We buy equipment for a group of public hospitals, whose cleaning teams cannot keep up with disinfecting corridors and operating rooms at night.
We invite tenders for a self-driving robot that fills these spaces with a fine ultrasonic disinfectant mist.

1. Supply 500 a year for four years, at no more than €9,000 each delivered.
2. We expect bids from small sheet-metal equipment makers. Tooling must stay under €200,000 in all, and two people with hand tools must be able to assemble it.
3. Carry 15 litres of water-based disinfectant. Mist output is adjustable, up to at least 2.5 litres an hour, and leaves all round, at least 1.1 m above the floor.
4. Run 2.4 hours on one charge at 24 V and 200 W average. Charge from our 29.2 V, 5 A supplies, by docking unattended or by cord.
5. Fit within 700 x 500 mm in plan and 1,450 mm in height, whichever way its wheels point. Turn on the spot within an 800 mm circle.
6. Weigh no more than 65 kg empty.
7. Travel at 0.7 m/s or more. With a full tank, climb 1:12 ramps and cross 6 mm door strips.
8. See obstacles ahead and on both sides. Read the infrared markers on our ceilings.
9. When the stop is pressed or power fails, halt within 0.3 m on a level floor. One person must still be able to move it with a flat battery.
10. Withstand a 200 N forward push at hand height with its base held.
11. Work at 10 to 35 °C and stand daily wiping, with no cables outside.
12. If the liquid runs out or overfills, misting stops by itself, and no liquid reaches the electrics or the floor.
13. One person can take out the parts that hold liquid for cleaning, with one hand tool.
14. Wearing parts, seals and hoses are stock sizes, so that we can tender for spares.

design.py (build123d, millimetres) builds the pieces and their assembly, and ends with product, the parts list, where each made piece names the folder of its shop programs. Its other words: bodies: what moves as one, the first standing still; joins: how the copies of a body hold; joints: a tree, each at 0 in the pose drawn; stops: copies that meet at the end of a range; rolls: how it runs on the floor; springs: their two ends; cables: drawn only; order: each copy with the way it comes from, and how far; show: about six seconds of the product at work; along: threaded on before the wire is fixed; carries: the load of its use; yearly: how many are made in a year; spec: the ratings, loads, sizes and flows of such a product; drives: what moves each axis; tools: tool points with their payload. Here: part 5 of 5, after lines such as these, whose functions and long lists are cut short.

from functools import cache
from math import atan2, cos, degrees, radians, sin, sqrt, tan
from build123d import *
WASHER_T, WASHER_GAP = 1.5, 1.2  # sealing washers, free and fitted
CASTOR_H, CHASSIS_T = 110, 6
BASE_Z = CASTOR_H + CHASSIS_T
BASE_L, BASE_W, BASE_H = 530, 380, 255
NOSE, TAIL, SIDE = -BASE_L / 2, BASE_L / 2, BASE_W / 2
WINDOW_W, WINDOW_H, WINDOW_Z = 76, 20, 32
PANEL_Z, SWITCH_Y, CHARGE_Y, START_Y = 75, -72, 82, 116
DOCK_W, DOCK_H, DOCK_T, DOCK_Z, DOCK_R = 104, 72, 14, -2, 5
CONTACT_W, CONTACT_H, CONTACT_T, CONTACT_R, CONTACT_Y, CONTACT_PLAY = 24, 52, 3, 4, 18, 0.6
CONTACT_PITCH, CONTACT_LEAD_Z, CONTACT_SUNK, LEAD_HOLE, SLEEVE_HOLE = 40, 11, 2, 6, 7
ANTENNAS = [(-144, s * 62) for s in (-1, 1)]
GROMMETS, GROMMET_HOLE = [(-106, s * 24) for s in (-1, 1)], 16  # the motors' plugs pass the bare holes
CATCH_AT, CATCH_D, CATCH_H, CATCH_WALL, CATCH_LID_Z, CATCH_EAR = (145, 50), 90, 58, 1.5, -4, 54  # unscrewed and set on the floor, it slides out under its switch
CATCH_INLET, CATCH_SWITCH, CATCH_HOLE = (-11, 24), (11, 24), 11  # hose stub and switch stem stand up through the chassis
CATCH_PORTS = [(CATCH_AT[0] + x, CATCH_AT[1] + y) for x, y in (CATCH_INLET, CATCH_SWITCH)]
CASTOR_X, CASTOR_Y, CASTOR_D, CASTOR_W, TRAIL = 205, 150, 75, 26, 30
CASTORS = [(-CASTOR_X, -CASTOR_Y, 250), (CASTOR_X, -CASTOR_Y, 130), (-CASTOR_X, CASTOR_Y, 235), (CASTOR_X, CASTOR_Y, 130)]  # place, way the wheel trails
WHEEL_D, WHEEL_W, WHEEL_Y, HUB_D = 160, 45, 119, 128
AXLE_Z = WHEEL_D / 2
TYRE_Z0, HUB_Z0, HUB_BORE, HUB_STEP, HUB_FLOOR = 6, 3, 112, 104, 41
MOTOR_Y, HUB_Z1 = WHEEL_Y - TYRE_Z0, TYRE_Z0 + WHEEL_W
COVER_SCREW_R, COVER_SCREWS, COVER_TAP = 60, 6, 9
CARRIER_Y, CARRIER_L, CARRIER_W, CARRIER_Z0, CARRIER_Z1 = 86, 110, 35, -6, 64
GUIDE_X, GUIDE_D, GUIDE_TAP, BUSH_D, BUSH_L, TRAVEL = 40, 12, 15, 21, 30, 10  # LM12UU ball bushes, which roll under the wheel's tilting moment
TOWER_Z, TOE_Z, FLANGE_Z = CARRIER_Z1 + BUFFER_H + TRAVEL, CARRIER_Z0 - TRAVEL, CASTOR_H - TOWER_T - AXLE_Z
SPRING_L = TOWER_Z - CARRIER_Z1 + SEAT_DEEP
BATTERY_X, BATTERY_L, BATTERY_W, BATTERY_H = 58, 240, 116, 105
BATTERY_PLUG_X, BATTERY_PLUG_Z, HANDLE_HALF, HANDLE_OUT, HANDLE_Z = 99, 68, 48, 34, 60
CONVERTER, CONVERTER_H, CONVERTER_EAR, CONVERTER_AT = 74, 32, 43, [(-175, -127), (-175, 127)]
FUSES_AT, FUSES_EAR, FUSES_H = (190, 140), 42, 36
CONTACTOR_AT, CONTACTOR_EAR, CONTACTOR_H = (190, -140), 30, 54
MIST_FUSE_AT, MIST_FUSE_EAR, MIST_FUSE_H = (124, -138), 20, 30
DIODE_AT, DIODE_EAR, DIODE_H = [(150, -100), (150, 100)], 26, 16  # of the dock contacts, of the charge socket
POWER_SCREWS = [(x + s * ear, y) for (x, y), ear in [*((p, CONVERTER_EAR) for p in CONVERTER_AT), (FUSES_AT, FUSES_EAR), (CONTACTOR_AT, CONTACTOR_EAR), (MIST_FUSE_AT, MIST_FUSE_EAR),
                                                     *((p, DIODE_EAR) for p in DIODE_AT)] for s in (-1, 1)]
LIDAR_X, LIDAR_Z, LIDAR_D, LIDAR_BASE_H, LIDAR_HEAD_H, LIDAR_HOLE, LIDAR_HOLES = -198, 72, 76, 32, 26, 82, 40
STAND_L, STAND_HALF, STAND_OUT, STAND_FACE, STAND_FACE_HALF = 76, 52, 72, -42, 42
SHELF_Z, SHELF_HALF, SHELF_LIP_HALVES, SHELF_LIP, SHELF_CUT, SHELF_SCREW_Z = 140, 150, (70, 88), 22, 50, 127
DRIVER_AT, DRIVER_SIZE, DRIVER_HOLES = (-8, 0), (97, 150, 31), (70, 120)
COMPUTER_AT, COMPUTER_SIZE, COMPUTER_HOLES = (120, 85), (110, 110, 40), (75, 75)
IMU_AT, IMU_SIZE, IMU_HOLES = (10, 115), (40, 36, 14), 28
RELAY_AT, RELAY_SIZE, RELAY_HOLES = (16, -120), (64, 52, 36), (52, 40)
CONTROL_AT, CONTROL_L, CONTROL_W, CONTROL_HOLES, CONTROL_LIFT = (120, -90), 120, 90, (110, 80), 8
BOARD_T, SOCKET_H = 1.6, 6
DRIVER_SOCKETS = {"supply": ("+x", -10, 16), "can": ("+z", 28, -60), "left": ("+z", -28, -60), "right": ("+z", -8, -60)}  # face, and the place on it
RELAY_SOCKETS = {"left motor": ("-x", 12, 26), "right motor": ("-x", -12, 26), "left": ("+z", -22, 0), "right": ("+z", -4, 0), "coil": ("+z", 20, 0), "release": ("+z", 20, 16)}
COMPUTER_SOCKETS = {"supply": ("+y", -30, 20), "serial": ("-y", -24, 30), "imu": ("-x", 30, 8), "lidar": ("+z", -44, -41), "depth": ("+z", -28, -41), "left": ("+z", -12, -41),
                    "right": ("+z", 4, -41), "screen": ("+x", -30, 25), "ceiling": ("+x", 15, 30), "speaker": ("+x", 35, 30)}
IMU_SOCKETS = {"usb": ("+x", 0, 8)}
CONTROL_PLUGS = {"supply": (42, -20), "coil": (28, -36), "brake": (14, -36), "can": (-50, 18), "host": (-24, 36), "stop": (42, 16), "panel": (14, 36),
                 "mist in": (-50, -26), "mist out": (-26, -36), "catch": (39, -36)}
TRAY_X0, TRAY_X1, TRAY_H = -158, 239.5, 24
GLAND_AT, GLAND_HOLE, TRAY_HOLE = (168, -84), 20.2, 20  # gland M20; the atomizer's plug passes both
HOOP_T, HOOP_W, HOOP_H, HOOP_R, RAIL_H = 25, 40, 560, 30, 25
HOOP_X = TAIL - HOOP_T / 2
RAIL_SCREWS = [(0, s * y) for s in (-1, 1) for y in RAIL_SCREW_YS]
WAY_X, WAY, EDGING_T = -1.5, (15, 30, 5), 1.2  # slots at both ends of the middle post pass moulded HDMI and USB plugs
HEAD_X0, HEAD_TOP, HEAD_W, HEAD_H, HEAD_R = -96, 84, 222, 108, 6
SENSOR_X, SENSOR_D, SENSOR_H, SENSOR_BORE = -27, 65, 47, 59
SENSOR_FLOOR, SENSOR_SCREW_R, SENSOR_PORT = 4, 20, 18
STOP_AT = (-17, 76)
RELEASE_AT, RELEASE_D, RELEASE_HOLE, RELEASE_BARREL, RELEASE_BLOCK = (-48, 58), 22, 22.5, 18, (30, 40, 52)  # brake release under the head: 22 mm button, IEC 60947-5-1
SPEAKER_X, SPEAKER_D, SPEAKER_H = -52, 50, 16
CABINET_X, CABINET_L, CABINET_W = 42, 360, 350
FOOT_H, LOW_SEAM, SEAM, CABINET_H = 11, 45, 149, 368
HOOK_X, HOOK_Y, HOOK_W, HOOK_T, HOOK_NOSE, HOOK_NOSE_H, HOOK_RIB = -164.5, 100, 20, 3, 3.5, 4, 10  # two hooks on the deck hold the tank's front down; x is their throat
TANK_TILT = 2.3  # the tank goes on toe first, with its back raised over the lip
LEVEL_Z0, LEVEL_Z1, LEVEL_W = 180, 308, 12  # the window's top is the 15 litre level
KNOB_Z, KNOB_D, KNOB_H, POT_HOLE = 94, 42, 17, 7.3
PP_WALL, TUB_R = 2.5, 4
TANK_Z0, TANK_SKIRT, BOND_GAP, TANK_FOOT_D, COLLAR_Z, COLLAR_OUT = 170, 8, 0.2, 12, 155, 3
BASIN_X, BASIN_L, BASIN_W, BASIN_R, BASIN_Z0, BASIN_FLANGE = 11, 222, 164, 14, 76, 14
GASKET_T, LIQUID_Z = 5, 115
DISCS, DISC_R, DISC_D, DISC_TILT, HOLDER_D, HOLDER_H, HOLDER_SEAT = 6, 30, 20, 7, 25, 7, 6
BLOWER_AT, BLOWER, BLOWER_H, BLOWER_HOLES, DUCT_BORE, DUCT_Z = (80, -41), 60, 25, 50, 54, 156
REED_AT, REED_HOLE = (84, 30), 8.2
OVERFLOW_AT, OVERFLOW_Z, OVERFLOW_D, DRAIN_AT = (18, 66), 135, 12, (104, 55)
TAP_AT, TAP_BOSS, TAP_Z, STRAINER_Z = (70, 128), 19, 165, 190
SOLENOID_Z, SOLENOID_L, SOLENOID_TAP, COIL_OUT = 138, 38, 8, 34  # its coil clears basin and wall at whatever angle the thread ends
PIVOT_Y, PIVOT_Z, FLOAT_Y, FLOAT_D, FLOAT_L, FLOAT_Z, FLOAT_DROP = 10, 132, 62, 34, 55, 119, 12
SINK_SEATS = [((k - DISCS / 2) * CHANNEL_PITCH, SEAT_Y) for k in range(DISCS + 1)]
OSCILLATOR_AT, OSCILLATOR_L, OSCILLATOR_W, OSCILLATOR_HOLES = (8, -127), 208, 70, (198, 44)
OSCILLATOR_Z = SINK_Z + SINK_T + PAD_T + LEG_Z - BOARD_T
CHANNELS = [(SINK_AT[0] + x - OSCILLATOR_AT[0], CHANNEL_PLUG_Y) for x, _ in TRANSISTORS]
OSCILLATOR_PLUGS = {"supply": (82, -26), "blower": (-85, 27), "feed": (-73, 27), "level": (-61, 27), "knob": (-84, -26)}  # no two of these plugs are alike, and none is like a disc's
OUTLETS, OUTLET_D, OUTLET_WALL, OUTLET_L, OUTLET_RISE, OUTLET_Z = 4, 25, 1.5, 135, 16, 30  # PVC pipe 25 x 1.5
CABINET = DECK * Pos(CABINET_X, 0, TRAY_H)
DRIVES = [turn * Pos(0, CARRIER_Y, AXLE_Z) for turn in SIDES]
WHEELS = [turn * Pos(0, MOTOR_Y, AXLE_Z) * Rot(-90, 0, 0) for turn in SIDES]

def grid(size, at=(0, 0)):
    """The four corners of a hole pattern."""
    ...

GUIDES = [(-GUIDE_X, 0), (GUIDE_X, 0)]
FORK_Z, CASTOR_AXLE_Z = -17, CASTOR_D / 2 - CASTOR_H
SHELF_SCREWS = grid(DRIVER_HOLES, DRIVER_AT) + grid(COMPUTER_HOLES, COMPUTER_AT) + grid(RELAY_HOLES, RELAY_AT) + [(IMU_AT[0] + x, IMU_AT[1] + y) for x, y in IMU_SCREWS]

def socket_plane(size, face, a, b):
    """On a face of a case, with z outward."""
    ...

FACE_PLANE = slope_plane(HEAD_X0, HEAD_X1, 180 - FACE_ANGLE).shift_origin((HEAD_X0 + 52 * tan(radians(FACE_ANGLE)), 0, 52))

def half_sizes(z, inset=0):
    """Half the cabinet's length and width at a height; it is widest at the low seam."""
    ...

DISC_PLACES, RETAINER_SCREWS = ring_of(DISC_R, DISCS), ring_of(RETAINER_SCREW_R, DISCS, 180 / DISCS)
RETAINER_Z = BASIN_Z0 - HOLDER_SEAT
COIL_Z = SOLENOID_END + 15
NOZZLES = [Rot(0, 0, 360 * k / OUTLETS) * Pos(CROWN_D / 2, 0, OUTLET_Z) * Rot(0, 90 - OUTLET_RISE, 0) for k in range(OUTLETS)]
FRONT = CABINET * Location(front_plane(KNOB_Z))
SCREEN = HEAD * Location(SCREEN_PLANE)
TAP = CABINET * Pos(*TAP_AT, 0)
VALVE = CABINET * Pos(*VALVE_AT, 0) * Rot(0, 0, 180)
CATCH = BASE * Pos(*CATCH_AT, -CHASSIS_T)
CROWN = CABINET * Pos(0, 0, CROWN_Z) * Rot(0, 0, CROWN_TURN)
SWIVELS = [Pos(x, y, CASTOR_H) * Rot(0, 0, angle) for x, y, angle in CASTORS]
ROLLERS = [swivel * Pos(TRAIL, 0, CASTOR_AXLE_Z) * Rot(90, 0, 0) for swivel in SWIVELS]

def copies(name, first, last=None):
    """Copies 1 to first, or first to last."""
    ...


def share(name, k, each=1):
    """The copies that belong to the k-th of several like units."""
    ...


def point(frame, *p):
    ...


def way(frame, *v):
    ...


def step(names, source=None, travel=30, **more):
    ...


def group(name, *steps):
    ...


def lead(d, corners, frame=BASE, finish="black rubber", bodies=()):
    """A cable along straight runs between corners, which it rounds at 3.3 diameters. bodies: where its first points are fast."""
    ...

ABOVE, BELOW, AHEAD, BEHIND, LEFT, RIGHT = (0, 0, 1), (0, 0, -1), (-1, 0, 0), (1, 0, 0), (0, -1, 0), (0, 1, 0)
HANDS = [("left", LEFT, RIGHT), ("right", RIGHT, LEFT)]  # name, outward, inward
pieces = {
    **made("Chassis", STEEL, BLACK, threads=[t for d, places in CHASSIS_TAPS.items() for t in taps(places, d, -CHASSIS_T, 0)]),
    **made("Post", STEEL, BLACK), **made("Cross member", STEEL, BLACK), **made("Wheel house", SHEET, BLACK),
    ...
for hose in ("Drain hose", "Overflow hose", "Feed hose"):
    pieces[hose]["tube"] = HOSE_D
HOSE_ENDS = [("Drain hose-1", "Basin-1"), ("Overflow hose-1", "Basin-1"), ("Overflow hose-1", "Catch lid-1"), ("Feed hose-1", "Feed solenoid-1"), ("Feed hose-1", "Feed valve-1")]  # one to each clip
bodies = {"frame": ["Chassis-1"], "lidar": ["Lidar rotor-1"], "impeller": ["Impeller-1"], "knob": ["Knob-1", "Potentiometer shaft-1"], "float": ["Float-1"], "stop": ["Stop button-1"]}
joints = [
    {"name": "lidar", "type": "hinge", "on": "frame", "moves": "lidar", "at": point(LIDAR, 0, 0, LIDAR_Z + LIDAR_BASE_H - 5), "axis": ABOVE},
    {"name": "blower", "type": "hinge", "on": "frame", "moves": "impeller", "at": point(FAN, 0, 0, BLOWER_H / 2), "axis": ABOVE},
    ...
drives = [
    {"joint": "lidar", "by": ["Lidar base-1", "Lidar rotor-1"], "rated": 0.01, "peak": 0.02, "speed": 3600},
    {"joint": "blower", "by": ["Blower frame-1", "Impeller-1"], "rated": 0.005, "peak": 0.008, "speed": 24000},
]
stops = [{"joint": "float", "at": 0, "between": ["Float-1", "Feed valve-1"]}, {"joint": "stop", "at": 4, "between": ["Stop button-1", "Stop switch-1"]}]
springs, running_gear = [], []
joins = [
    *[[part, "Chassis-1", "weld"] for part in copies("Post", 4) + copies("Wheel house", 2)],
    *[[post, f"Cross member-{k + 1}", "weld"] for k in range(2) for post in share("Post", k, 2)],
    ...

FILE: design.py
for k, (hand, out, inward) in enumerate(HANDS):
    n, drive = k + 1, DRIVES[k]
    upper, lower = share("Bush", k, 2), share("Bush", k + 2, 2)
    inner, outer = share("Bearing inner ring", k, 2), share("Bearing outer ring", k, 2)
    bodies[f"{hand} carrier"] = [f"{name}-{n}" for name in ("Carrier", "Buffer", "Axle clamp", "Axle", "Axle sleeve", "Stator", "Encoder reader")] + upper + lower + inner + share("Clamp screw", k, 2) + share("Winding", k, 2)
    bodies[f"{hand} wheel"] = [f"{name}-{n}" for name in ("Wheel hub", "Magnet ring", "Hub cover", "Encoder ring", "Cover seal", "Tyre")] + outer + share("Cover screw", k, COVER_SCREWS)
    joints += [
        {"name": f"{hand} suspension", "type": "slide", "on": "frame", "moves": f"{hand} carrier", "at": point(drive, GUIDE_X, 0, CARRIER_Z0 + BUSH_L / 2), "axis": ABOVE, "range": [-TRAVEL, TRAVEL]},
        {"name": f"{hand} wheel", "type": "hinge", "on": f"{hand} carrier", "moves": f"{hand} wheel", "at": point(WHEELS[k], 0, 0, TYRE_Z0 + WHEEL_W / 2), "axis": LEFT},
    ]
    drives.insert(k, {"joint": f"{hand} wheel", "by": [f"Stator-{n}", f"Magnet ring-{n}"], "rated": 4.5, "peak": 12, "speed": 1080, "brake": False})  # no friction brake: the brake relay shorts the windings
    stops += [{"joint": f"{hand} suspension", "at": TRAVEL, "between": [f"Buffer-{n}", f"Tower-{n}"]}, {"joint": f"{hand} suspension", "at": -TRAVEL, "between": [f"Carrier-{n}", f"Guide foot-{2 * n}"]}]
    springs += [{"copy": name, "from": ["frame", point(drive, x, y, TOWER_Z)], "to": [f"{hand} carrier", point(drive, x, y, TOWER_Z - SPRING_L)]} for name, (x, y) in zip(share("Spring", k, 2), GUIDES)]
    joins += [
        [f"Axle sleeve-{n}", f"Axle-{n}", "press"], [outer[0], f"Wheel hub-{n}", "press"], [outer[1], f"Hub cover-{n}", "press"],
        *[[bush, f"Carrier-{n}", "glue"] for bush in upper + lower], [f"Stator-{n}", f"Axle-{n}", "glue"],  # retaining compound; the stator's flat carries the torque
        [f"Magnet ring-{n}", f"Wheel hub-{n}", "glue"], [f"Tyre-{n}", f"Wheel hub-{n}", "glue"], [f"Encoder ring-{n}", f"Hub cover-{n}", "glue"], [f"Encoder reader-{n}", f"Stator-{n}", "glue"],
    ]
    running_gear += [
        group(f"{hand} slide", step(f"Carrier-{n}"), step(upper, ABOVE, 40), step(lower, BELOW, 40), step(f"Buffer-{n}", ABOVE)),
        group(f"{hand} tower", step(f"Tower-{n}"), step(share("Guide rod", k, 2), BELOW, 80), step(share("Rod screw", k, 2), ABOVE), step(share("Spring", k, 2), BELOW, 120), step(f"@{hand} slide", BELOW, 110),
              step(share("Guide foot", k, 2), BELOW), step(share("Rod screw", k + 2, 2), BELOW)),
        step(f"@{hand} tower", BELOW, 100), step(share("Tower screw", k, 4), BELOW, 60),
        group(f"{hand} stator", step(f"Axle-{n}"), step([f"Stator-{n}", *share("Winding", k, 2)], out, 50), step(f"Encoder reader-{n}", inward, 80)),
        group(f"{hand} cover", step(f"Hub cover-{n}"), step([inner[1], outer[1]], out), step(f"Encoder ring-{n}", out), step(f"Cover seal-{n}", out)),
        group(f"{hand} motor", step(f"Wheel hub-{n}"), step([inner[0], outer[0]], inward, 60), step(f"Magnet ring-{n}", inward, 50), step(f"@{hand} stator", inward, 60),
              step(f"@{hand} cover", inward, 80), step(share("Cover screw", k, COVER_SCREWS), inward), step(f"Tyre-{n}", out, 60), step(f"Axle sleeve-{n}", inward)),
        step(f"@{hand} motor", BELOW, 120), step(f"Axle clamp-{n}", BELOW, 80), step(share("Clamp screw", k, 2), BELOW, 80), step(f"Guard-{n}", BELOW, 120), step(share("Guard screw", k, 4), BELOW, 110),
    ]

for k, (swivel, roller) in enumerate(zip(SWIVELS, ROLLERS)):
    n = k + 1
    bodies[f"castor fork {n}"], bodies[f"castor wheel {n}"] = [f"Castor fork-{n}", f"Castor axle-{n}"], [f"Castor rim-{n}", f"Castor tread-{n}"]
    joints += [
        {"name": f"swivel {n}", "type": "hinge", "on": "frame", "moves": f"castor fork {n}", "at": point(swivel, 0, 0, FORK_Z), "axis": ABOVE},
        {"name": f"castor {n}", "type": "hinge", "on": f"castor fork {n}", "moves": f"castor wheel {n}", "at": point(roller, 0, 0, 0), "axis": way(roller, 0, 0, 1)},
    ]
    running_gear += [step([f"Castor {part}-{n}" for part in ("plate", "fork", "axle", "rim", "tread")], BELOW, 120)]
    running_gear += [step(name, path=[[0, 0, -9], [30 * a, 30 * b, 0], [0, 0, -90]]) for name, (a, b) in zip(share("Castor screw", k, 4), grid(2))]

SCREEN_OUT, SCREEN_IN, FRONT_OUT, FRONT_IN = way(SCREEN, 0, 0, 1), way(SCREEN, 0, 0, -1), way(FRONT, 0, 0, 1), way(FRONT, 0, 0, -1)
order = [
    step("Chassis-1"), step(copies("Wheel house", 2), ABOVE), step(copies("Post", 4), ABOVE), step(copies("Cross member", 2), ABOVE), step(copies("Frame nut", 4), ABOVE),
    step(copies("Chassis grommet", 2), ABOVE),
    step(copies("Antenna", 2), BELOW), step(copies("Antenna nut", 2), ABOVE),
    *running_gear, step("Lead cover-1", BELOW, 100), step(copies("Lead cover screw", 4), BELOW, 70), step(["Catch lid-1", "Catch bottle-1"], BELOW, 100), step(copies("Catch screw", 2), BELOW, 70),
    group("battery stop", step("Battery stop-1"), step("Battery pad-1", AHEAD)),
    step("Battery tray-1", BEHIND, 360), step(copies("Battery screw", 2), ABOVE), step("Battery strap-1", ABOVE, 270), step(copies("Battery screw", 5, 6), ABOVE),
    step("Battery-1", BEHIND, 340), step("@battery stop", BEHIND, 100), step(copies("Battery screw", 3, 4), ABOVE),
    step(["Mist converter-1", "Logic converter-1", "Fuse block-1", "Contactor-1", "Mist fuse-1", *copies("Charge diode", 2)], ABOVE, 270), step(copies("Power screw", len(POWER_SCREWS)), ABOVE),
    group("lidar", step("Lidar stand-1"), step(["Lidar base-1", "Lidar rotor-1"], ABOVE), step(copies("Lidar screw", 4), BELOW, 80), step("Depth camera-1", AHEAD), step(copies("Camera screw", 2), BEHIND, 90)),
    step("@lidar", ABOVE, 270), step(copies("Stand screw", 4), ABOVE),
    group("shelf", step("Shelf-1"), step(copies("Shelf nut", 2), BEHIND, 10), step(copies("Shelf nut", 3, 4), AHEAD, 10), step(copies("Standoff", 4), BELOW),
          step(["Motor driver-1", "Computer-1", "Inertial unit-1", "Brake relay-1"], ABOVE), step(copies("Case screw", len(SHELF_SCREWS)), BELOW), step("Control board-1", ABOVE), step(copies("Board screw", 4), ABOVE)),
    step("@shelf", LEFT, 350), step(copies("Shelf screw", 2), AHEAD), step(copies("Shelf screw", 3, 4), BEHIND),
    group("liner", step("Slot floor-1"), step("Slot wall-1", ABOVE), step("Slot roof-1", ABOVE)),
    group("dock", step("Dock block-1"), step(copies("Dock contact", 2), BEHIND), step(copies("Contact screw", 4), BEHIND)),
    group("left side", step("Left side-1"), step(share("Hem nut", 0, 3), ABOVE, 10)), group("right side", step("Right side-1"), step(share("Hem nut", 1, 3), ABOVE, 10)),
    group("hatch frame", step("Hatch frame-1"), step(copies("Hatch nut", 6), AHEAD, 10)),
    group("shell", step("Deck-1"), step(copies("Deck nut", 5) + copies("Rail nut", len(RAIL_SCREWS)), BELOW, 10), step("@hatch frame", BELOW, 250), step("@liner", BELOW, 200), step("@left side", LEFT, 90), step("@right side", RIGHT, 90), step("Front panel-1", AHEAD),
          step("Gland-1", BELOW), step("Gland nut-1", ABOVE), step("Deck grommet-1", ABOVE), step("Lidar seal-1", ABOVE, 20), step(copies("Nose screw", 2), ABOVE)),
    step("@shell", ABOVE, 310), step(copies("Shell screw", 6), BELOW, 15), step(copies("Deck screw", 4), ABOVE), step(copies("Tray spacer", 3), ABOVE),
    group("hatch", step("Rear panel-1"), step(copies("Hem nut", 7, 8), ABOVE, 10), step(["Main switch-1", "Dock receiver-1", "Charge socket-1", "Start button-1"], BEHIND),
          step(copies("Panel nut", 2), AHEAD), step("@dock", BEHIND), step(copies("Dock screw", 2), AHEAD), step(copies("Lead sleeve", 2), AHEAD)),

    group("basin", step("Basin-1"), *[step([f"Disc holder-{n}", f"Disc-{n}"], BELOW) for n in range(1, DISCS + 1)], step("Retainer-1", BELOW), step(copies("Retainer screw", DISCS), BELOW),
          step(["Blower frame-1", "Impeller-1"], BELOW), step(copies("Blower screw", 4), BELOW, 40), step("Level switch washer-1", ABOVE, 80), step("Level switch-1", ABOVE, 80), step("Level switch nut-1", BELOW),
          step("Valve washer-2", ABOVE, 80), step(["Feed valve-1", "Float-1"], ABOVE, 110), step("Valve nut-2", BELOW)),
    group("tank", step("Upper shell-1"), step("Level strip-1", FRONT_OUT), step("Tank-1", BELOW, 230), step("Valve washer-1", BELOW), step(["Tank valve-1", "Poppet-1"], BELOW, 50), step("Tank valve seal-1", BELOW),
          step("Top panel-1", ABOVE, 50), step("Fill plug-1", ABOVE)),
    group("lower shell", step("Lower shell-1"), step(copies("Nest insert", 2), BEHIND), step("Control panel-1", FRONT_OUT), step(["Potentiometer-1", "Potentiometer shaft-1"], FRONT_IN), step("Potentiometer nut-1", FRONT_OUT),
          step("Hose holder-1", BEHIND), step("Tank socket-1", ABOVE), step("Valve nut-1", BELOW, 110), step("Feed solenoid-1", BELOW, 110)),
    group("tray", step("Tray-1"), step(copies("Tray nut", 2), RIGHT, 10), step(copies("Tray nut", 3, 4), LEFT, 10), step("Tray grommet-1", ABOVE)),
    # legs and lands of transistors and thermostat are brushed with varnish once they are soldered
    group("atomizer", step("Cabinet bottom-1"), step(copies("Foot insert", 4), BELOW), step("Oscillator board-1", ABOVE, 140), step(copies("Oscillator screw", 4), ABOVE),
          step("Heat sink-1", ABOVE, 140), step(copies("Sink screw", 4), ABOVE), step("Thermal pad-1", ABOVE, 140), step([*copies("Transistor", DISCS), "Thermostat-1"], ABOVE, 140),
          step(copies("Transistor screw", len(SINK_SEATS)), ABOVE), step("@lower shell", ABOVE, 120), step(copies("Pillar screw", 4), BELOW, 160), step("@tray", BELOW), step(copies("Foot screw", 4), BELOW)),
    step("@atomizer", ABOVE, 50), step(copies("Tray screw", 3), ABOVE), step("Knob-1", FRONT_OUT),
    # the basin is held over the deck's opening while its leads are plugged through it and its hoses are clipped on; it comes out the same way
    step("@basin", ABOVE, 120), step(["Drain hose-1", "Overflow hose-1", "Feed hose-1"], in_place="threaded"), *[step(f"Hose clip-{k + 1}", along=hose) for k, (hose, _) in enumerate(HOSE_ENDS)],
    step("Drain plug-1", ABOVE), step("Basin gasket-1", ABOVE), step("Duct cowl-1", ABOVE),
    # the tank is set down toe first, pushed back under the hooks, and lowered onto its socket
    step("@tank", turn={"at": point(CABINET, -half_sizes(SEAM)[0], 0, SEAM), "axis": LEFT, "angle": TANK_TILT}, path=[[-HOOK_NOSE, 0, 0], [0, 0, 80]]), step(copies("Nest screw", 2), BEHIND),

    group("hoop", step("Hoop post-1"), *[step(f"Hoop {name}-{k + 1}", out) for k, (_, out, _) in enumerate(HANDS) for name in ("rail", "bar", "leg")], step(copies("Hoop corner", 2), ABOVE, 50),
          step(share("Leg nut", 0, 2), LEFT), step(share("Leg nut", 1, 2), RIGHT), step(copies("Bar nut", 2), ABOVE)),
    step("@hoop", BEHIND, 50), step(copies("Rail sleeve", len(RAIL_SCREWS)), ABOVE), step(copies("Rail screw", len(RAIL_SCREWS)), ABOVE, 40),
    step("Gusset-1", LEFT), step("Gusset-2", RIGHT), *[step(share(name, k, 2), out) for k, (_, out, _) in enumerate(HANDS) for name in ("Gusset screw", "Leg screw")],
    step("Head floor-1", ABOVE), step(copies("Head bolt", 2), ABOVE), step("Head edging-1", ABOVE), step("Deck edging-1", BELOW, 20), step("Speaker-1", ABOVE),
    step("Release button-1", BELOW), step("Release nut-1", ABOVE), step("Release contacts-1", ABOVE),
    group("left cheek", step("Left cheek-1"), step(share("Cheek nut", 0, 2), ABOVE, 10)), group("right cheek", step("Right cheek-1"), step(share("Cheek nut", 1, 2), ABOVE, 10)),
    group("camera", step("Ceiling camera-1"), step("Camera seal-1", ABOVE)),

    group("head", step("Head shell-1"), step("@left cheek", LEFT), step("@right cheek", RIGHT), step("Face panel-1", way(Location(FACE_PLANE), 0, 0, 1)),
          step(["Stop switch-1", "Stop button-1"], ABOVE, 40), step("Panel nut-3", BELOW, 40), step("Sensor sleeve-1", ABOVE), step("@camera", ABOVE, 50), step(copies("Sensor screw", 3), BELOW),
          step("Screen gasket-1", SCREEN_OUT), step("Screen-1", SCREEN_OUT),
          *[step(f"Screen bracket-{k + 1}", path=[[15 * v for v in SCREEN_IN], [14 * v for v in inward], [0, 0, -110]]) for k, (_, _, inward) in enumerate(HANDS)],
          step(copies("Screen screw", 4), SCREEN_IN, 15)),
    step("@head", ABOVE, 50), step(copies("Head screw", 4), BELOW),
    step("@hatch", BEHIND, 50), step(copies("Hatch screw", 6), BEHIND), step(copies("Shell screw", 7, 8), BELOW, 15),
    group("pipe", step("Pipe foot-1"), step("Foot seal-1", BELOW, 90), step("Mist pipe-1", ABOVE), step("Outlet hub-1", ABOVE),
          *[step(f"{name}-{k + 1}", way(CROWN * nozzle, 0, 0, 1)) for k, nozzle in enumerate(NOZZLES) for name in ("Outlet socket", "Outlet")]),
    step("@pipe", ABOVE, 110),
]


def control(plug, high=0):
    """A point over a plug of the control board."""
    return (CONTROL_AT[0] + CONTROL_PLUGS[plug][0], CONTROL_AT[1] + CONTROL_PLUGS[plug][1], high or SHELF_Z + CONTROL_LIFT + BOARD_T)


def case_plug(where, size, socket, out):
    plane = socket_plane(size, *socket)
    return [tuple(Vector(*where, SHELF_Z) + plane.offset(distance).origin) for distance in (out, SOCKET_H)]


def driver(name, out):
    """The straight run into a plug of the motor driver, from so far off its case."""
    return case_plug(DRIVER_AT, DRIVER_SIZE, DRIVER_SOCKETS[name], out)


def relay(name, out):
    return case_plug(RELAY_AT, RELAY_SIZE, RELAY_SOCKETS[name], out)


def computer(name, out):
    return case_plug(COMPUTER_AT, COMPUTER_SIZE, COMPUTER_SOCKETS[name], out)


def pair(corners, frame, apart):
    """Two single wires side by side."""
    return [lead(1.4, [Vector(*p) + Vector(*apart) * s for p in corners], frame, colour) for s, colour in ((-0.75, RED), (0.75, "black plastic"))]


def oscillator(x, y, high=0):
    return (OSCILLATOR_AT[0] + x, OSCILLATOR_AT[1] + y, high or OSCILLATOR_Z + BOARD_T)


def down_to(where, high, *plug):
    return [where(*plug, high), where(*plug)]


HEAD_Z, CABINET_Z, AXLE_DROP = BASE_H + HOOP_H, BASE_H + TRAY_H, AXLE_Z - BASE_Z
RISE_X, BACK_X = HOOP_X + WAY_X, COMPUTER_AT[0] + COMPUTER_SIZE[0] / 2
PLUG_X, LOOP_X, LOOP_Y = BATTERY_X + BATTERY_PLUG_X, -100, -75
RED, GREY, BLUE = "red plastic", "grey plastic", "blue plastic"

# Supply rails
#   24 V, 30 A   battery > 30 A fuse > fuse block, 2.5 mm2
#   24 V, 25 A   fuse block > contactor > motor driver (2 x 12 A peak in the phases), 2.5 mm2
#   24 V, 6 A    contactor > mist fuse (10 A) beside it > mist converter, 2.5 mm2
#   24 V, 4 A    fuse block (7.5 A fuse) > main switch > the two logic branches, 1 mm2; switched off, contactor and brake relay drop
#   24 V, 1 A    logic branch (2 A fuse) > control board, which makes its own 5 V
#   24 V, 0.1 A  control board (0.5 A fuse) > fourth core of the atomizer's lead > blower, which so runs on for a minute after the mist and clears the pipe
#   12 V, 5 A    logic branch (5 A fuse) > logic converter > computer and screen, 0.75 mm2
#   34 V, 5 A    mist converter > 6.3 A fuse and relay on the control board > deck gland > oscillator board (6 x 0.61 A, blower and feed solenoid: 3.9 A), 0.75 mm2
#   5 V, 2 A     computer's USB ports > lidar, depth camera, ceiling camera, inertial unit
#   29.2 V, 5 A  charge socket > its diode, and dock contacts > theirs > 7.5 A fuse > battery; so neither inlet is live from the battery or from the other
# Drivers and inputs
#   hub motors, their Hall sensors and encoders: motor driver, one lead through each axle; the controller keeps to 0.8 m/s and 0.5 m/s2, and creeps back for a run-up when a door strip holds the rear castors
#   brake relay: two phases of each motor pass its changeover contacts. With its coil dead it parts them from the driver and shorts them to the third:
#     the motors then brake with about 425 N per m/s, which stops the full robot in 0.18 m and lets it only creep on a ramp; it is parked on the level
#   release button: that short runs through its four closed contacts. The robot wheels freely only while it is held, with or without a battery
#   coils of contactor and brake relay: control board, in series with both contacts of the stop button, which so cuts drives and mist and brakes the wheels
#   start button, docking receiver, the charge socket's third pin (cord in: no driving): control board
#   speaker, screen: computer, up the middle post.  Antennas: computer
#   six discs, blower, feed solenoid, level switch, thermostat, knob: oscillator board; a third core tells the control board when the basin is dry or the sink hot
#   catch bottle's switch: control board, in series with the mist relay's coil. An overflow so shuts the feed solenoid, as do stop button and main switch
cables = [
    lead(6, [(PLUG_X, 63, BATTERY_PLUG_Z), (PLUG_X, 128, BATTERY_PLUG_Z), (PLUG_X, 128, FUSES_H)], finish=RED),  # battery
    lead(4, [(TAIL - 26, SWITCH_Y, PANEL_Z), (218, SWITCH_Y, PANEL_Z), (218, 126, PANEL_Z), (218, 126, FUSES_H)], finish=RED),  # main switch
    lead(4, [(TAIL - 16, CHARGE_Y, PANEL_Z), (228, CHARGE_Y, PANEL_Z), (228, 100, 45), (162, 100, 45), (162, 100, DIODE_H)], finish=RED),  # charge socket
    *[lead(3, [(TAIL + DOCK_T - CONTACT_SUNK, s * CONTACT_Y, CONTACT_LEAD_Z), (x, s * CONTACT_Y, CONTACT_LEAD_Z), (x, y, CONTACT_LEAD_Z), (170, y, CONTACT_LEAD_Z)], finish=colour)
      for s, x, y, colour in ((-1, 226, -108, "black rubber"), (1, 220, -92, RED))],  # soldered to the dock contacts
    lead(4, [(140, 100, DIODE_H), (140, 100, 58), (160, 156, 58), (160, 156, FUSES_H)], finish=RED),  # the socket's diode
    lead(4, [(162, -100, DIODE_H), (162, -100, 100), (216, -100, 100), (216, -100, 135), (216, 151, 135), (216, 151, FUSES_H)], finish=RED),  # the dock's diode, over the battery's way out
    lead(6, [(180, 126, FUSES_H), (180, 126, 100), (224, 126, 100), (224, 126, 145), (224, -140, 145), (224, -140, 104), (180, -140, 104), (180, -140, CONTACTOR_H)], finish=RED),  # contactor, likewise
    lead(6, [(200, -140, CONTACTOR_H), (200, -140, 80), (240, -125, 80), (240, -125, 156), (240, -10, 156), driver("supply", 0)[1]], finish=RED),  # motor driver
    lead(5, [(200, -144, CONTACTOR_H - 3), (200, -174, CONTACTOR_H - 3), (132, -174, CONTACTOR_H - 3), (132, -138, CONTACTOR_H - 3), (132, -138, MIST_FUSE_H)], finish=RED),  # mist fuse
    lead(5, [(116, -138, MIST_FUSE_H), (116, -138, 82), (-150, -150, 82), (-150, -150, CONVERTER_H)], finish=RED),  # mist converter
    lead(4, [(-200, -105, CONVERTER_H), (-200, -105, 90), (-10, -105, 90), (56, -160, 90), (56, -160, 190), *down_to(control, 190, "mist in")], finish=RED),  # 34 V to the relay
    lead(4, [(170, 160, FUSES_H), (170, 160, 82), (-150, 160, 82), (-150, 160, CONVERTER_H)], finish=RED),  # logic converter
    lead(4, [(-200, 105, CONVERTER_H), (-200, 105, 90), (20, 105, 90), (90, 168, 90), *computer("supply", 28)], finish=RED),  # computer
    lead(4, [(218, 159, FUSES_H), (218, 159, 198), (218, -110, 198), *down_to(control, 198, "supply")], finish=RED),  # control board
    lead(3, [*down_to(control, 180, "coil")[::-1], (148, -160, 180), (148, -160, 30), (171, -151, 30)], finish=BLUE),  # contactor coil
    lead(3, [*down_to(control, 200, "brake")[::-1], *relay("coil", 24)], finish=BLUE),  # brake relay's coil
    lead(3, [(*CATCH_PORTS[1], 4), (*CATCH_PORTS[1], 24), (174, 74, 42), (174, 74, 122), (174, -160, 122), (174, -160, 176), *down_to(control, 176, "catch")], finish=BLUE),  # catch bottle's switch
    lead(3, [*down_to(control, 192, "can")[::-1], *driver("can", 21)], finish=BLUE),  # CAN
    lead(3, [*down_to(control, 170, "host")[::-1], computer("serial", 0)[1]], finish=BLUE),  # serial link
    lead(3, [case_plug(IMU_AT, IMU_SIZE, IMU_SOCKETS["usb"], 0)[1], computer("imu", 0)[1]], finish=GREY),  # inertial unit
    lead(3, [(TAIL - 16, START_Y, PANEL_Z), (236, START_Y, PANEL_Z), (236, START_Y, 186), (236, -15, 186), (170, -15, 186), *down_to(control, 186, "panel")], finish=BLUE),  # start button
    lead(3, [(TAIL - 14, 0, PANEL_Z), (230, 0, PANEL_Z), (230, 0, 176), (170, -20, 176), *down_to(control, 176, "panel")], finish=BLUE),  # docking receiver
    lead(2, [(TAIL - 16, CHARGE_Y, PANEL_Z + 4), (240, CHARGE_Y, PANEL_Z + 4), (240, CHARGE_Y, 181), (240, -25, 181), (170, -25, 181), *down_to(control, 181, "panel")], finish=BLUE),  # cord in
    lead(4, [(LIDAR_X + LIDAR_D / 2, 0, 82), (-112, 0, 82), (-112, 0, 205), *computer("lidar", 25)], finish=GREY),  # lidar
    lead(4, [(LIDAR_X + STAND_FACE, 0, WINDOW_Z), (-122, 0, WINDOW_Z), (-122, 20, 226), *computer("depth", 46)], finish=GREY),  # depth camera
    *[lead(3, [(x, y, 12 - CHASSIS_T), (x, y, 55), (-98, y, 75), (-98, y / 5, 150), (-98, y / 5, high), *computer(hand, high - SHELF_Z - COMPUTER_SIZE[2])], finish=GREY) for (x, y), (hand, _, _), high in zip(ANTENNAS, HANDS, (218, 226))],  # antennas
    *[lead(6, [(0, s * (MOTOR_Y + 14), AXLE_DROP + 10), (0, s * (MOTOR_Y + 7), AXLE_DROP), (0, y, AXLE_DROP), (x, y, AXLE_DROP), (x, y, high), *relay(f"{hand} motor", RELAY_AT[0] - RELAY_SIZE[0] / 2 - x)],
           bodies=[f"{hand} carrier"] * 4) for s, (x, y), (hand, _, _), high in zip((-1, 1), GROMMETS, HANDS, (166, 196))],  # hub motors
    *[lead(6, [*relay(hand, 32)[::-1], *driver(hand, 37)]) for hand, _, _ in HANDS],  # and on to the driver
    lead(6, [*computer("screen", RISE_X - BACK_X)[::-1], (RISE_X, -10, 165), (RISE_X, -10, HEAD_Z + 22), (HOOP_X + 38.8, -10, HEAD_Z + 47.5)]),  # screen
    lead(4, [*computer("ceiling", RISE_X + 3 - BACK_X)[::-1], (RISE_X + 3, -3.5, 205), (RISE_X + 3, -3.5, HEAD_Z + 30), (HOOP_X + SENSOR_X, 0, HEAD_Z + 75), (HOOP_X + SENSOR_X, 0, HEAD_Z + HEAD_H + SENSOR_FLOOR)], finish=GREY),  # ceiling camera
    lead(3, [*computer("speaker", RISE_X - 3 - BACK_X)[::-1], (RISE_X - 3, -3, 215), (RISE_X - 3, -3, HEAD_Z + 18), (HOOP_X + SPEAKER_X + 13.5, -3, HEAD_Z + 16)], finish=GREY),  # speaker
    lead(3, [*down_to(control, 210, "stop")[::-1], (170, 2.5, 228), (RISE_X, 2.5, 228), (RISE_X, 2.5, HEAD_Z + 50), (HOOP_X + STOP_AT[0], STOP_AT[1], HEAD_Z + 50), (HOOP_X + STOP_AT[0], STOP_AT[1], HEAD_Z + HEAD_H - 28)], finish="yellow plastic"),  # stop button
    lead(7, [*relay("release", 52)[::-1], (130, 9.5, 228), (RISE_X, 9.5, 228), (RISE_X, 9.5, HEAD_Z + 36), (RISE_X, RELEASE_AT[1], HEAD_Z + 36),
             (HOOP_X + RELEASE_AT[0] + RELEASE_BLOCK[0] / 2, RELEASE_AT[1], HEAD_Z + 36)]),  # release button, 6 x 1 mm2
    lead(6, [*down_to(control, 178, "mist out")[::-1], (*GLAND_AT, 200), (*GLAND_AT, CABINET_Z + 66), *[(x + CABINET_X, y, z + CABINET_Z) for x, y, z in down_to(oscillator, 66, *OSCILLATOR_PLUGS["supply"])]]),  # atomizer
    # The basin's leads run forward in a loop, long enough to hold it 150 above the deck's opening
    *[wire for n, k in enumerate((3, 4, 2, 5, 1, 0)) for z in [60 - 2 * n]
      for wire in pair([(*DISC_PLACES[k], RETAINER_Z + 2.4), (*DISC_PLACES[k], z), (LOOP_X, DISC_PLACES[k][1], z), (LOOP_X, LOOP_Y, z), *down_to(oscillator, z, *CHANNELS[n])], CABINET, (1, 1, 0))],  # discs
    *pair([(BLOWER_AT[0] - BLOWER / 2 + 0.7, -55, 66), (LOOP_X - 40, -55, 66), *down_to(oscillator, 66, *OSCILLATOR_PLUGS["blower"])], CABINET, (1, 1, 0)),  # blower
    *pair([(*REED_AT, BASIN_Z0 + PP_WALL + WASHER_GAP - 14), (*REED_AT, 46), (LOOP_X - 20, 40, 46), (LOOP_X - 20, LOOP_Y, 46), *down_to(oscillator, 46, *OSCILLATOR_PLUGS["level"])], CABINET, (1, -1, 0)),  # level switch
    *pair([(TAP_AT[0] - COIL_OUT, TAP_AT[1], COIL_Z), (-80, TAP_AT[1], COIL_Z), (-115, 90, COIL_Z), (-115, -90, COIL_Z), *down_to(oscillator, COIL_Z, *OSCILLATOR_PLUGS["feed"])], CABINET, (1, -1, 1)),  # feed solenoid
    lead(3, [(-174.3, 0, KNOB_Z - 17.5), (-174.3, 0, 58), (-105, -95, 58), *down_to(oscillator, 58, *OSCILLATOR_PLUGS["knob"])], CABINET, BLUE),  # knob
]


def drive_to(distance):
    return {"roll": distance, **{f"castor {k + 1}": round(degrees(2 * distance / CASTOR_D)) for k in range(len(CASTORS))}}


TRAILING = {f"swivel {k + 1}": 360 - angle if angle > 180 else -angle for k, (_, _, angle) in enumerate(CASTORS)}

product = {
    "name": "Mobile ultrasonic disinfection robot",
    "yearly": 500,
    "pieces": pieces, "bodies": bodies, "joins": joins, "joints": joints, "stops": stops, "springs": springs, "drives": drives, "cables": cables, "order": order,
    "rolls": {"along": AHEAD, "wheels": [["left wheel", "Tyre-1"], ["right wheel", "Tyre-2"]]},  # it also steers, by running the wheels at different speeds
    "tools": [{"on": "Tank-1", "at": point(CABINET, 0, 0, (TANK_Z0 + LEVEL_Z1) / 2), "payload_kg": 15}],
    "carries": [{"on": ["Tank-1"], "newtons": 150}],
    "show": [
        {"move": {"knob": -140, "float": FLOAT_DROP, "lidar": 720, "blower": 720}, "seconds": 1},
        {"move": {**TRAILING, **drive_to(80), "float": 0, "lidar": 1440, "blower": 2160}, "seconds": 1},
        {"move": {**drive_to(700), "lidar": 3600, "blower": 5760}, "seconds": 3, "steady": True},
        {"move": {"left suspension": 6, "right suspension": 6, "knob": 140}, "seconds": 0.5},
        {"move": {"left suspension": 0, "right suspension": 0, "stop": 4}, "seconds": 0.5},
    ],
    "spec": {
        "grams": 50000,
        "size": [None, None, 1296], "volts": 24, "watts": 200, "run_hours": 2.4,  # mist 140 W, computer and sensors 28, coils 7, wheels 25
        "loads": [{"on": "Hoop bar-1", "newtons": 200, "way": AHEAD}],  # for the hoop's strength, with the base held; standing free, the robot tilts at less
        "flows": [
            {"of": "air", "bar": 0.001, "in": point(CABINET, *BLOWER_AT, BASIN_Z0 + 10), "out": point(CROWN * NOZZLES[0], 0, 0, OUTLET_L - 5), "bore": 12},
            {"of": "water", "bar": 0.02, "in": point(TAP, 0, 0, TANK_Z0 + 1), "out": point(VALVE, 0, 30, LIQUID_Z), "open": {"float": FLOAT_DROP}, "shut": {"float": 0}, "bore": 1.5},
            {"of": "water", "bar": 0.001, "in": point(CABINET, *OVERFLOW_AT, OVERFLOW_Z - 3), "out": point(CATCH, *CATCH_INLET, CATCH_LID_Z + 3), "bore": 6},
        ],
    },
}
